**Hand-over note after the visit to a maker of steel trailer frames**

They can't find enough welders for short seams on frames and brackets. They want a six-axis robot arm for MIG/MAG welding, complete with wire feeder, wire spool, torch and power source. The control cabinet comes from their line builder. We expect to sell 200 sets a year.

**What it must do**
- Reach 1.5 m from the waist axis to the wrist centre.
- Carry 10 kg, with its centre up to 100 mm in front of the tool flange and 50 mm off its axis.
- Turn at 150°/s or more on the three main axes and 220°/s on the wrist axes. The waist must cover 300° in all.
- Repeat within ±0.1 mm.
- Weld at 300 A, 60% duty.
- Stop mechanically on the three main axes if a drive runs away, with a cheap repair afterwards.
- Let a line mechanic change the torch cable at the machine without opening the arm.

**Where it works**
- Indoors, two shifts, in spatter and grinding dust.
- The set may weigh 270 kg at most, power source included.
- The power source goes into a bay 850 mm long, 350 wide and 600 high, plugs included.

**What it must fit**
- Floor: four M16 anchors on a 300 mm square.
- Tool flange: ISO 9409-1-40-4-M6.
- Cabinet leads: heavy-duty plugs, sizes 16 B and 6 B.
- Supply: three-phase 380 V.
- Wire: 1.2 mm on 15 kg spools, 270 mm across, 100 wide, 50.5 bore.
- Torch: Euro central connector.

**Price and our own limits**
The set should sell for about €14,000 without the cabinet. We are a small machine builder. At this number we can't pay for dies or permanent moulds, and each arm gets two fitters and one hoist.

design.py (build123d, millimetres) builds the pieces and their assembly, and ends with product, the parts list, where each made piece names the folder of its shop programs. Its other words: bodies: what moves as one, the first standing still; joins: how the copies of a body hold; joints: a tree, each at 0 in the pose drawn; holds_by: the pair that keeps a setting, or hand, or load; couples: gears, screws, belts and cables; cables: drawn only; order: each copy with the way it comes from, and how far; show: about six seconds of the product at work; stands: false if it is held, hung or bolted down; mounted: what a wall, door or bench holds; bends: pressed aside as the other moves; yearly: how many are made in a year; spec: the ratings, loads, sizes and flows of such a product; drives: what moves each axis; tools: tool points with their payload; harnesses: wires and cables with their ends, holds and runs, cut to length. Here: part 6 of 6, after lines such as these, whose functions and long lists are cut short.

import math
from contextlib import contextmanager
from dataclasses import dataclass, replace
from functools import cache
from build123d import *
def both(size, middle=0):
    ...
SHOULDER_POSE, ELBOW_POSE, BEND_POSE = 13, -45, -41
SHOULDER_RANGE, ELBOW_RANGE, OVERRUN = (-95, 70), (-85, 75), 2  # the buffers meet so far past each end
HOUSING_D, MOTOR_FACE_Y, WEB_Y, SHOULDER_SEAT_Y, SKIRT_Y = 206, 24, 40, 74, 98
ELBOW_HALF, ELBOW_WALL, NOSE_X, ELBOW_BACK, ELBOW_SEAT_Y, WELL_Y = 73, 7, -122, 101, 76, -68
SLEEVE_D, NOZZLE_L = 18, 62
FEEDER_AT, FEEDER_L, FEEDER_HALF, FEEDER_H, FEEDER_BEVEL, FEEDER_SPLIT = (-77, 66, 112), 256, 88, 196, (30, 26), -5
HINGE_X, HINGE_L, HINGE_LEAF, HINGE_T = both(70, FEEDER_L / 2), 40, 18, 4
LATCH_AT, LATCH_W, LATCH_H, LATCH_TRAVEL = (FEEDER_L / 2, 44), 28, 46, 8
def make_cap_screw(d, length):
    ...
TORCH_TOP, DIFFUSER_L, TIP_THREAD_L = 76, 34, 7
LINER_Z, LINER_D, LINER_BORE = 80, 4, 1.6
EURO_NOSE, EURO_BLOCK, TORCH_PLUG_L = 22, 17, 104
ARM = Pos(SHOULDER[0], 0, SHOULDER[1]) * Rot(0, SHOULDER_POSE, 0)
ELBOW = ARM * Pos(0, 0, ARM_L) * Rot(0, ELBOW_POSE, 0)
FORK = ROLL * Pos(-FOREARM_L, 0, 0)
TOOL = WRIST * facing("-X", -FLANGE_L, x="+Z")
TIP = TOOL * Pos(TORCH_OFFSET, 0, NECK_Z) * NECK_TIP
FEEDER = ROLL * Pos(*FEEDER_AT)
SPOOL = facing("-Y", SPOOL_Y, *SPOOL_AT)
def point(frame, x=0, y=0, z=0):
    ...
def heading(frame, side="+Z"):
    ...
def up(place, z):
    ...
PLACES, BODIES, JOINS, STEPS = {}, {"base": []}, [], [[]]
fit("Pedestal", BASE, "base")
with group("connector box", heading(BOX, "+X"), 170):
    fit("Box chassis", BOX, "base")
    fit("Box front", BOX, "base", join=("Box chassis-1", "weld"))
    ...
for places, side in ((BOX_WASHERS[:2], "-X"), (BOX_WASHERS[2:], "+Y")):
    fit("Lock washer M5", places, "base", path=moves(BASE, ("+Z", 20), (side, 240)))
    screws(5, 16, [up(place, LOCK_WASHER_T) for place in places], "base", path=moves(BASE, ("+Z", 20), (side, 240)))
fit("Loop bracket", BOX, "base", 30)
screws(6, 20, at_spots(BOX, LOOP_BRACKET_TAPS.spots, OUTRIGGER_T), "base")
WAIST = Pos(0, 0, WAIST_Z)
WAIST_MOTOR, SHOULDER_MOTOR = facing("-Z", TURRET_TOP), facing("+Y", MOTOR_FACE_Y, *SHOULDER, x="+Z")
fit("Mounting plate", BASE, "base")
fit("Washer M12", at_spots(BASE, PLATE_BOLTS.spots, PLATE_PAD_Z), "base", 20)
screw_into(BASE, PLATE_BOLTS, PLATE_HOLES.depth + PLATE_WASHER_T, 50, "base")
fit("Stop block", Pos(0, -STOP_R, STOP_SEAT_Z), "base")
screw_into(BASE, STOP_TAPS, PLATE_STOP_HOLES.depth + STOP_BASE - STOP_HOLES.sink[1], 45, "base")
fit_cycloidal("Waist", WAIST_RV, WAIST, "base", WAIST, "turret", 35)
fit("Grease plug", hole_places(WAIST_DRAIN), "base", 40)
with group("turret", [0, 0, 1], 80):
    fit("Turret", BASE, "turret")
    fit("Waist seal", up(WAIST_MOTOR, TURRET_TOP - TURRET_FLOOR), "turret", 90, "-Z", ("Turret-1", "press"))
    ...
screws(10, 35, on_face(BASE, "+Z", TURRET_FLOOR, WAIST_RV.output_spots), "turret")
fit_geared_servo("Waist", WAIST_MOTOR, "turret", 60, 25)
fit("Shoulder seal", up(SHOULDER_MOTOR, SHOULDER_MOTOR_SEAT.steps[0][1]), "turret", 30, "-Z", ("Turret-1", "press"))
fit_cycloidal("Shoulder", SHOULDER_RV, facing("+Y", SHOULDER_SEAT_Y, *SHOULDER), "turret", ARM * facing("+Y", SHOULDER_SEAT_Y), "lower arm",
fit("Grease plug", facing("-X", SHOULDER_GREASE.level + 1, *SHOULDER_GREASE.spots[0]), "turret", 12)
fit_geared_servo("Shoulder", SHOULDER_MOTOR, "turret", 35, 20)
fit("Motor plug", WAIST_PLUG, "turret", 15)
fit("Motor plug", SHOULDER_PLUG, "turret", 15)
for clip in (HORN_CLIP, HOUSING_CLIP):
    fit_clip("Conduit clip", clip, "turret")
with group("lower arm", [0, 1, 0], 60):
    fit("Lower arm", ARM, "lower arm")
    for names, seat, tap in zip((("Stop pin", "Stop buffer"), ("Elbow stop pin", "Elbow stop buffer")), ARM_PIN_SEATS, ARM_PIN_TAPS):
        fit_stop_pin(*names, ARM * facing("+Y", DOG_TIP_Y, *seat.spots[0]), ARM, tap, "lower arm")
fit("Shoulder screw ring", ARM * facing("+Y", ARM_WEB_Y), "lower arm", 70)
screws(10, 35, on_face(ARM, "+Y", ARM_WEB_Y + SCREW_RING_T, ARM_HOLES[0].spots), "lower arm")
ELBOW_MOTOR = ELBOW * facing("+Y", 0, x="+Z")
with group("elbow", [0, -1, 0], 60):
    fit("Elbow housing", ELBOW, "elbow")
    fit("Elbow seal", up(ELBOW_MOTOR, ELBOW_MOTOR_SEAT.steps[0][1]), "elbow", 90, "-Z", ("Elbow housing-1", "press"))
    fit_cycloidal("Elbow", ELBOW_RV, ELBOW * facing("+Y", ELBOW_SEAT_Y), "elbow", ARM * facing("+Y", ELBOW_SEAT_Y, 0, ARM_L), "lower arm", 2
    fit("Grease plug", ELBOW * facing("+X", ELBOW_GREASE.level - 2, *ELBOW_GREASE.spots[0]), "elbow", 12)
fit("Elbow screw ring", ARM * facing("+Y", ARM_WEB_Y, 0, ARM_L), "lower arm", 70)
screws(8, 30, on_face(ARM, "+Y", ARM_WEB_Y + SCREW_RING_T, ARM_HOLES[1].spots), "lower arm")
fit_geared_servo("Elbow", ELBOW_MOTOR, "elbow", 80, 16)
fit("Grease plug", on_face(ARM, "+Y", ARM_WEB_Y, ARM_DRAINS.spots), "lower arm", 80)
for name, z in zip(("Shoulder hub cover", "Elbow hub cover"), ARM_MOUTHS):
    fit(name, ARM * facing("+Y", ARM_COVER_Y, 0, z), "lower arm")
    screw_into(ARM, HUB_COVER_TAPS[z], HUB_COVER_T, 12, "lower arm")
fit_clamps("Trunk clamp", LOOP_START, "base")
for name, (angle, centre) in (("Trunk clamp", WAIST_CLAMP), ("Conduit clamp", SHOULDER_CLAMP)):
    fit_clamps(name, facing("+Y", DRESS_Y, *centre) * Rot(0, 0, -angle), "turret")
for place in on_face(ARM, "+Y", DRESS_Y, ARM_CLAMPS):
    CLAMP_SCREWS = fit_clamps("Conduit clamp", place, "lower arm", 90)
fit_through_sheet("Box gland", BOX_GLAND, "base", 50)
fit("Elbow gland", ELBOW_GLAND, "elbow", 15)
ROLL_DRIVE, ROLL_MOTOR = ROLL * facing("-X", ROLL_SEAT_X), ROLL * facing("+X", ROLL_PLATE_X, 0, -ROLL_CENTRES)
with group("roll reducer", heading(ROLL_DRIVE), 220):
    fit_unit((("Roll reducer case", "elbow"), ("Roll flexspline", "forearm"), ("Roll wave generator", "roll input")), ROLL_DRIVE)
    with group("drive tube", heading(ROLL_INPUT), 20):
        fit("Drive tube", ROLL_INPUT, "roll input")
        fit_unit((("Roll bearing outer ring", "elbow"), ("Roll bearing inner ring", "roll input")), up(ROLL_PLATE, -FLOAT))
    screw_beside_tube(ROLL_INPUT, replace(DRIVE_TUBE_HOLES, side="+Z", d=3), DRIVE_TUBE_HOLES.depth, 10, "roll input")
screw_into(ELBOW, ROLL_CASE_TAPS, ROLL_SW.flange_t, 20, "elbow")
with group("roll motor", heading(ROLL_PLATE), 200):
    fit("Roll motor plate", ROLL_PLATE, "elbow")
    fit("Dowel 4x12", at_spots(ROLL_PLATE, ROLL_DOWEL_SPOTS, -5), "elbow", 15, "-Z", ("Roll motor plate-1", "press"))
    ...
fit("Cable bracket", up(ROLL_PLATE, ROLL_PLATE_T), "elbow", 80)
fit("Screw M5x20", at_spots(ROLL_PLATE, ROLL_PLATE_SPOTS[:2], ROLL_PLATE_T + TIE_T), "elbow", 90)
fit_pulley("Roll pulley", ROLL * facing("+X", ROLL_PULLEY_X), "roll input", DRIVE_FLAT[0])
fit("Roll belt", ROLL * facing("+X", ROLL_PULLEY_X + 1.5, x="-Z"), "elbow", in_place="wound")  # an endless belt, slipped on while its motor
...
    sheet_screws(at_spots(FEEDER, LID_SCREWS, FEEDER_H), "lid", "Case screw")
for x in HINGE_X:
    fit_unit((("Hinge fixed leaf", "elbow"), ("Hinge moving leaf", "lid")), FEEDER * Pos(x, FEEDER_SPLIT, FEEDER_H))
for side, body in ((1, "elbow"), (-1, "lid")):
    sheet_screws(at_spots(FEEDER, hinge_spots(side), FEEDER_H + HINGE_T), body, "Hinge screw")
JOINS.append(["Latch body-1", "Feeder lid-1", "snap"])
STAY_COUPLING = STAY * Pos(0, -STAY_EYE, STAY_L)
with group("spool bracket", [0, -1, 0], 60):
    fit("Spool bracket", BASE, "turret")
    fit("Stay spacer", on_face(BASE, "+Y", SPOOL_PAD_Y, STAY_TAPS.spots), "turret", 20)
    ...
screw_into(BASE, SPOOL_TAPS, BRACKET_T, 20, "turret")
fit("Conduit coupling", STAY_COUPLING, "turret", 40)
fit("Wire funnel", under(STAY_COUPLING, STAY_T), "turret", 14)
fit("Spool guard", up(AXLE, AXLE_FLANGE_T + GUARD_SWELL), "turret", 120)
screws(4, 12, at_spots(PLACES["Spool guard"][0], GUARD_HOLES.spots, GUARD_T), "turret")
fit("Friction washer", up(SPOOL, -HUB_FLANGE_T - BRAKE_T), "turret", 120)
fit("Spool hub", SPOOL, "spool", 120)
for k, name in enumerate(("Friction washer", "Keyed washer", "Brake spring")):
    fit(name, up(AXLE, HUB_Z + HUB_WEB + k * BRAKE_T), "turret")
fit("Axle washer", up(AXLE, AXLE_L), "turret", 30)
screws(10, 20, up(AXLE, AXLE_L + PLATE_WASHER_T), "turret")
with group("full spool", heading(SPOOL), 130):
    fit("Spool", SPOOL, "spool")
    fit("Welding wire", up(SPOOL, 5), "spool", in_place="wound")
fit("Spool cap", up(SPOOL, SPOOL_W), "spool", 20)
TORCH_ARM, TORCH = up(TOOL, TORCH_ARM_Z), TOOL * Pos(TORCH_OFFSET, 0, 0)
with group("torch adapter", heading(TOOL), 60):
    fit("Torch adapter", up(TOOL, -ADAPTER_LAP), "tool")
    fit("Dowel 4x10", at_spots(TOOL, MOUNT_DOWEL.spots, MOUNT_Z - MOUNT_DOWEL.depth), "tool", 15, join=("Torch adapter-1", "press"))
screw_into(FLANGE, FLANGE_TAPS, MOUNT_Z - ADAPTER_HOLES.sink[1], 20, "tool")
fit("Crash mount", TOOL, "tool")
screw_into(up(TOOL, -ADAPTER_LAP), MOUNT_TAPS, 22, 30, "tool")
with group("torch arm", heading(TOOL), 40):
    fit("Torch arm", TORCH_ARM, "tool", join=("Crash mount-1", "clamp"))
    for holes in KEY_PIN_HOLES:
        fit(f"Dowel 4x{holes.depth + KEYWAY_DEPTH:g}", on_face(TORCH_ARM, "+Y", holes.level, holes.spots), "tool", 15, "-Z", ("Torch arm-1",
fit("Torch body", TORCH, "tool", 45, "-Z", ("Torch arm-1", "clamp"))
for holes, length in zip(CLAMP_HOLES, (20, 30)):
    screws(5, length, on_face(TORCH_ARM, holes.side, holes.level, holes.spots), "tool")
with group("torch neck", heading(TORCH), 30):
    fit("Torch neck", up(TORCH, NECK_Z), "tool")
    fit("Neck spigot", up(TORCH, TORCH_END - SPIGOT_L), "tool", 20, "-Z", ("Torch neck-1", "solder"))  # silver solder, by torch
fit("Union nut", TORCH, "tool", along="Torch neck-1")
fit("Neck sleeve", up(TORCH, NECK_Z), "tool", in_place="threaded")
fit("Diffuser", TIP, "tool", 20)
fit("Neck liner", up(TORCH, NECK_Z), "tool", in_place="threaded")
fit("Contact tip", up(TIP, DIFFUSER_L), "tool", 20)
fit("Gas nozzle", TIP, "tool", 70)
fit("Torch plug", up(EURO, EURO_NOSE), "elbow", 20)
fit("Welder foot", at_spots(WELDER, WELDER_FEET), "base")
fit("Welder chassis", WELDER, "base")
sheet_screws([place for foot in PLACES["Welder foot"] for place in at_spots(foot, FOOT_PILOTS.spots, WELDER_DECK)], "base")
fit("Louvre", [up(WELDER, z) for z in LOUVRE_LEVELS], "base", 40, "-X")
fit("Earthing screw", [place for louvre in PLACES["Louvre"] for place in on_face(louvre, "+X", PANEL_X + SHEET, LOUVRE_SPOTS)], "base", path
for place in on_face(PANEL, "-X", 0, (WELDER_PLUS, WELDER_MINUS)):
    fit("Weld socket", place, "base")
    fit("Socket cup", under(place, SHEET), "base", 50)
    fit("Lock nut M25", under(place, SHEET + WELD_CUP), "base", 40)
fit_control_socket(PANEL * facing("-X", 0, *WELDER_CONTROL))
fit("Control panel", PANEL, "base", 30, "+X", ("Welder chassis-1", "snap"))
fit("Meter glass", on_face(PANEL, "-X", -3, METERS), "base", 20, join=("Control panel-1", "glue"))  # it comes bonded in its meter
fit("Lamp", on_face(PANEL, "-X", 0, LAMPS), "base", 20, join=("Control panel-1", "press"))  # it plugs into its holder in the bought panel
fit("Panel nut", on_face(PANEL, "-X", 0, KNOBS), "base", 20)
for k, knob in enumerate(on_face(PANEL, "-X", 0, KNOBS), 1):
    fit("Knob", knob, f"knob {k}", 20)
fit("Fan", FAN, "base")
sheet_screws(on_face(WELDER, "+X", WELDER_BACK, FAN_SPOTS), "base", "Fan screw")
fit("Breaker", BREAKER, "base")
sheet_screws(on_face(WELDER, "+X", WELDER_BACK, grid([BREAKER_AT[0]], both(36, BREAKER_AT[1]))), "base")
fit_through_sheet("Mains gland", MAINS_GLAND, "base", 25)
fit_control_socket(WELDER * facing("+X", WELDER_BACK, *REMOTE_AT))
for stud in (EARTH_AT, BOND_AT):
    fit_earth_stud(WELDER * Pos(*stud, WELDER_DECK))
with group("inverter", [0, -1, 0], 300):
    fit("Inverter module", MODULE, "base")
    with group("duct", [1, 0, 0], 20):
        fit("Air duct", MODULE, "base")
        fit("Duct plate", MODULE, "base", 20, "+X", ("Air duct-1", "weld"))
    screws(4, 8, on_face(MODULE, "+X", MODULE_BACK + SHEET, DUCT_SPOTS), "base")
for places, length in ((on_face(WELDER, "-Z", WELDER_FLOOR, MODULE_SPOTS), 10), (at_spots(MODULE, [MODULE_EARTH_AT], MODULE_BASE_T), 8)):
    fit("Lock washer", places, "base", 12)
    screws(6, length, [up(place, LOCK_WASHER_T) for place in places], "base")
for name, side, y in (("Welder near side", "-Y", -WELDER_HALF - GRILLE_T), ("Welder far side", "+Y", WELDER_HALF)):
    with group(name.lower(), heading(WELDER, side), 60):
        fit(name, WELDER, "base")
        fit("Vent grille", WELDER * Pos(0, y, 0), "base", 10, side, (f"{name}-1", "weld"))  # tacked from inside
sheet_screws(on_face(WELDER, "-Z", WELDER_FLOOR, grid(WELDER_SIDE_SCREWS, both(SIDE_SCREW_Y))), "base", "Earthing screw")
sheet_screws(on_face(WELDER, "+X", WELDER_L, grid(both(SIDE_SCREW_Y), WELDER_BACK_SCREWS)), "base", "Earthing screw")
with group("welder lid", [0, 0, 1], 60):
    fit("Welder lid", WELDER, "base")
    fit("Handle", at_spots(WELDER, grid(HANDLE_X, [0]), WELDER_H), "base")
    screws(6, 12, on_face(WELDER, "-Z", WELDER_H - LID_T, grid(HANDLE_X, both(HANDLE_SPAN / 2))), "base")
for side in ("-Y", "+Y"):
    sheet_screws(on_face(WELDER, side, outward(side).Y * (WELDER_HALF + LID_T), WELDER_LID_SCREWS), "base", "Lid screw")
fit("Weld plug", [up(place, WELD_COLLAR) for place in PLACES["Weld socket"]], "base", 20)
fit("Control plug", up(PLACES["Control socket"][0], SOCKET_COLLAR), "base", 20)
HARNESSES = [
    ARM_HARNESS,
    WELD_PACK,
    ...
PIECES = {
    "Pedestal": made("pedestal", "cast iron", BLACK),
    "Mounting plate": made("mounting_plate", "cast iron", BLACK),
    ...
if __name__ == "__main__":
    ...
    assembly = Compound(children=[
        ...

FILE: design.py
        *[at * make_cap_screw(10, 35) for at in PLACES["Screw M10x35"]],  # Screw M10x35
        *[at * make_cap_screw(10, 45) for at in PLACES["Screw M10x45"]],  # Screw M10x45
        *[at * make_cap_screw(12, 50) for at in PLACES["Screw M12x50"]],  # Screw M12x50
    ])


def hinge(name, on, moves, frame, side, limits=None, **words):
    return {"name": name, "type": "hinge", "on": on, "moves": moves, "at": point(frame), "axis": heading(frame, side), **({"range": list(limits)} if limits else {}), **words}


def drive(joint, frame, copy, rated, peak, speed):
    return {"joint": joint, "by": [f"Servo {frame}-{copy}", f"Servo {frame} rotor-{copy}"], "rated": rated, "peak": peak, "speed": speed, "brake": True}


def geared(follows, joint, ratio, *between):
    return {"follows": follows, "drive": joint, "ratio": ratio, "between": list(between), "unit": True}


product = {
    "name": "Six-axis MIG/MAG welding robot with power source",
    "yearly": 200,
    "pieces": PIECES,
    "bodies": BODIES,
    "joins": JOINS,
    "joints": [
        hinge("waist", "base", "turret", WAIST, "+Z", both(165)),
        hinge("shoulder", "turret", "lower arm", ARM * Pos(0, SHOULDER_SEAT_Y, 0), "+Y", [end - SHOULDER_POSE for end in SHOULDER_RANGE]),
        hinge("elbow", "lower arm", "elbow", ELBOW * Pos(0, ELBOW_SEAT_Y, 0), "+Y", [end - ELBOW_POSE for end in ELBOW_RANGE]),
        hinge("roll", "elbow", "forearm", up(ROLL_DRIVE, 16), "+Z", both(180)),
        hinge("bend", "forearm", "wrist", FORK, "+Y", both(115, -BEND_POSE)),
        hinge("twist", "wrist", "tool", up(TWIST_DRIVE, 28), "+Z", both(360)),
        hinge("waist rotor", "turret", "waist rotor", WAIST_MOTOR, "+Z"),
        hinge("shoulder rotor", "turret", "shoulder rotor", SHOULDER_MOTOR, "+Z"),
        hinge("elbow rotor", "elbow", "elbow rotor", ELBOW_MOTOR, "+Z"),
        hinge("roll input", "elbow", "roll input", ROLL_DRIVE, "+Z"),
        hinge("roll rotor", "elbow", "roll rotor", ROLL_MOTOR, "-Z"),
        hinge("bend input", "forearm", "bend input", BEND_DRIVE, "+Z"),
        hinge("bend rotor", "forearm", "bend rotor", BEND_MOTOR, "-Z"),
        hinge("twist rotor", "wrist", "twist rotor", TWIST_MOTOR, "+Z"),
        hinge("feed", "elbow", "feed", FEED_SHAFTS[0], "-Z"),
        *[hinge(f"feed roll {k}", "elbow", f"feed roll {k}", FEED_SHAFTS[k], "-Z") for k in (1, 2, 3, 4)],
        hinge("spool", "turret", "spool", SPOOL, "+Z", holds_by=["Friction washer-2", "Spool hub-1"]),
        hinge("lid", "elbow", "lid", FEEDER * Pos(FEEDER_L / 2, FEEDER_SPLIT, FEEDER_H + HINGE_T + 0.5), "-X", (0, 160), after={"latch": LATCH_TRAVEL}, holds_by="hand"),
        {"name": "latch", "type": "slide", "on": "lid", "moves": "latch", "at": point(LATCH), "axis": heading(LATCH, "+Y"), "range": [0, LATCH_TRAVEL],
         "holds_by": ["Latch slider-1", "Latch body-1"]},
        *[hinge(f"knob {k}", "base", f"knob {k}", knob, "+Z", both(150), holds_by=[f"Knob-{k}", "Control panel-1"]) for k, knob in enumerate(PLACES["Knob"], 1)],
    ],
    "bends": [[f"Lid bumper-{k}", "Feeder lid-1"] for k in (1, 2)],
    "couples": [
        geared("waist rotor", "waist", -104, "Waist input gear-1", "Waist reducer carrier-1"),
        geared("shoulder rotor", "shoulder", 129, "Shoulder input gear-1", "Shoulder reducer carrier-1"),
        geared("elbow rotor", "elbow", -126, "Elbow input gear-1", "Elbow reducer carrier-1"),
        geared("roll input", "roll", -50, "Roll wave generator-1", "Roll flexspline-1"),
        geared("bend input", "bend", -80, "Bend wave generator-1", "Bend flexspline-1"),
        geared("twist rotor", "twist", -80, "Twist wave generator-1", "Twist flexspline-1"),
        {"follows": "roll rotor", "drive": "roll input", "between": ["Motor pulley-1", "Roll pulley-1"], "belt": "Roll belt-1"},
        {"follows": "bend rotor", "drive": "bend input", "between": ["Motor pulley-2", "Bend pulley-1"], "belt": "Bend belt-1"},
        *[geared(f"feed roll {k}", "feed", -1, f"Feed roll-{k}", "Feed pinion-1") for k in (1, 3)],
        *[geared(f"feed roll {k + 1}", f"feed roll {k}", -1, f"Feed roll-{k + 1}", f"Feed roll-{k}") for k in (1, 3)],
    ],
    # Rated: the lesser of the reducer's rating and motor x ratio x efficiency (0.8 cycloidal, 0.7 strain wave).
    # The shoulder's peak tilts the waist's main bearing with 2040 Nm, of the 3320 that it bears for a moment.
    "drives": [drive("waist", 130, 1, 410, 1020, 190), drive("shoulder", 130, 2, 650, 1900, 173), drive("elbow", 80, 1, 240, 610, 223),
               drive("roll", 60, 1, 33, 95, 250), drive("bend", 60, 2, 24, 51, 270), drive("twist", 40, 1, 10, 30, 336),
               {"joint": "feed", "by": ["Feed drive-1", "Feed pinion-1"], "rated": 2.5, "peak": 5, "speed": 1150}],
    "tools": [{"on": "Tool flange-1", "at": point(TOOL), "payload_kg": 10}],
    "harnesses": HARNESSES,
    # Supply rails, from the cabinet unless said; its two-channel stop circuit cuts the drives and lets the brakes close.
    #   Drives 1 to 6, 3 x 220 V: 10, 10, 4.5, 1.6, 1.6 and 1.1 A; power inlet, harness "Arm", each servo's power plug.
    #   Brake relays 1 to 6, 24 V: 0.9, 0.9, 0.4, 0.3, 0.3 and 0.3 A; the same inlet, harness and plugs.
    #   Encoders, 5 V 0.6 A and six data pairs: signal inlet, harness "Signal", battery board (3.6 V back-up), one screened cable each.
    #   Power source, 3 x 380 V, 27 A with the arc on and 21 A effective, through its D25 breaker: welding current 350 A at 60% by "Welding pack" and the torch cable,
    #   and back from the fixture by "Work lead"; 24 V for feed motor (3.3 A), its encoder, gas valve (0.2 A) and collision loop by "Welding pack"; 24 V 1 A for its fan.
    #   The cabinet starts the arc by CAN, and reads the collision loop, at the socket in the power source's back: harness "Remote".
    #   Earth: a stud each in power source and connector box, a 6 mm2 wire to the inverter's frame, a core to each motor's frame, serrated screws and washers on painted sheet.
    #   Each encoder's screen has a pin of its own in every plug; the battery board takes them all to the box and on to the cabinet.
    # Torch cable and conduit are the two Bowden guides of the welding wire.
    # The torch cable is a bought assembly that also holds the welding conductor, the gas way and the collision pair
    # With the torch on, the controller keeps twist within 180 degrees each way; with all of roll and bend that takes 880 of the cable's 950 mm.
    # The conduit is 1650 mm long for the arm's longest reach of 1540. Its slack bows out to the far side, the torch cable's to the near side
    "cables": [
        {"d": 22, "finish": "black rubber", "through": [["elbow", point(EURO, z=EURO_NOSE + TORCH_PLUG_L), heading(EURO)], ["elbow", [-748, -186, 1222], [-0.63, 0, -0.78]],
                                                        ["tool", point(TORCH, z=TORCH_TOP), heading(TORCH)]]},
        {"d": 9, "finish": "black rubber", "through": [["turret", point(STAY_COUPLING, z=20), heading(STAY_COUPLING)], ["turret", [345, -55, 915], [0.58, 0.73, 0.36]],
                                                       ["lower arm", [510, 180, 985], [0.52, 0.75, 0.4]], ["lower arm", [568, 372, 1182], [-0.3, 0.2, 0.93]],
                                                       ["lower arm", [372, 286, 1392], [-0.72, -0.56, 0.4]], ["elbow", [106, 68, 1514], [-0.82, -0.23, 0.52]],
                                                       ["elbow", point(WIRE_INLET, z=20), [-0.95, -0.1, -0.3]]]},
    ],
    "order": STEPS[0],
    "show": [
        {"move": {"waist": 50, "shoulder": -20, "elbow": 35, "roll": 60, "bend": 30, "twist": 90}, "seconds": 1},
        {"move": {"waist": 25, "shoulder": -48, "elbow": 40, "roll": 15, "bend": -8, "twist": 30}, "seconds": 1},
        {"move": {"waist": 0, "shoulder": -42, "elbow": 28, "roll": 0, "bend": -2, "twist": 0, "feed": 720, "spool": 85}, "seconds": 1, "steady": True},
        {"move": {"waist": -25, "shoulder": -48, "elbow": 40, "roll": -15, "bend": -8, "twist": -30, "feed": 1440, "spool": 170}, "seconds": 1, "steady": True},
        {"move": {"waist": -40, "shoulder": -10, "elbow": 82, "roll": -45, "bend": 20, "twist": -60}, "seconds": 1},
        {"move": {"waist": 0, "shoulder": 0, "elbow": 0, "roll": 0, "bend": 0, "twist": 0}, "seconds": 1},
    ],
    "stands": False,
    "mounted": ["Pedestal-1"],
    "spec": {"grams": 232000, "volts": 380, "mates": [["Tool flange-1", "PCD 40"]],
             "flows": [{"of": "argon", "bar": 0.1, "in": point(TORCH, 2.6, 0, LINER_Z + 10), "out": point(TIP, 5.3, 0, NOZZLE_L - 4)}]},  # the torch's part of the gas way
}
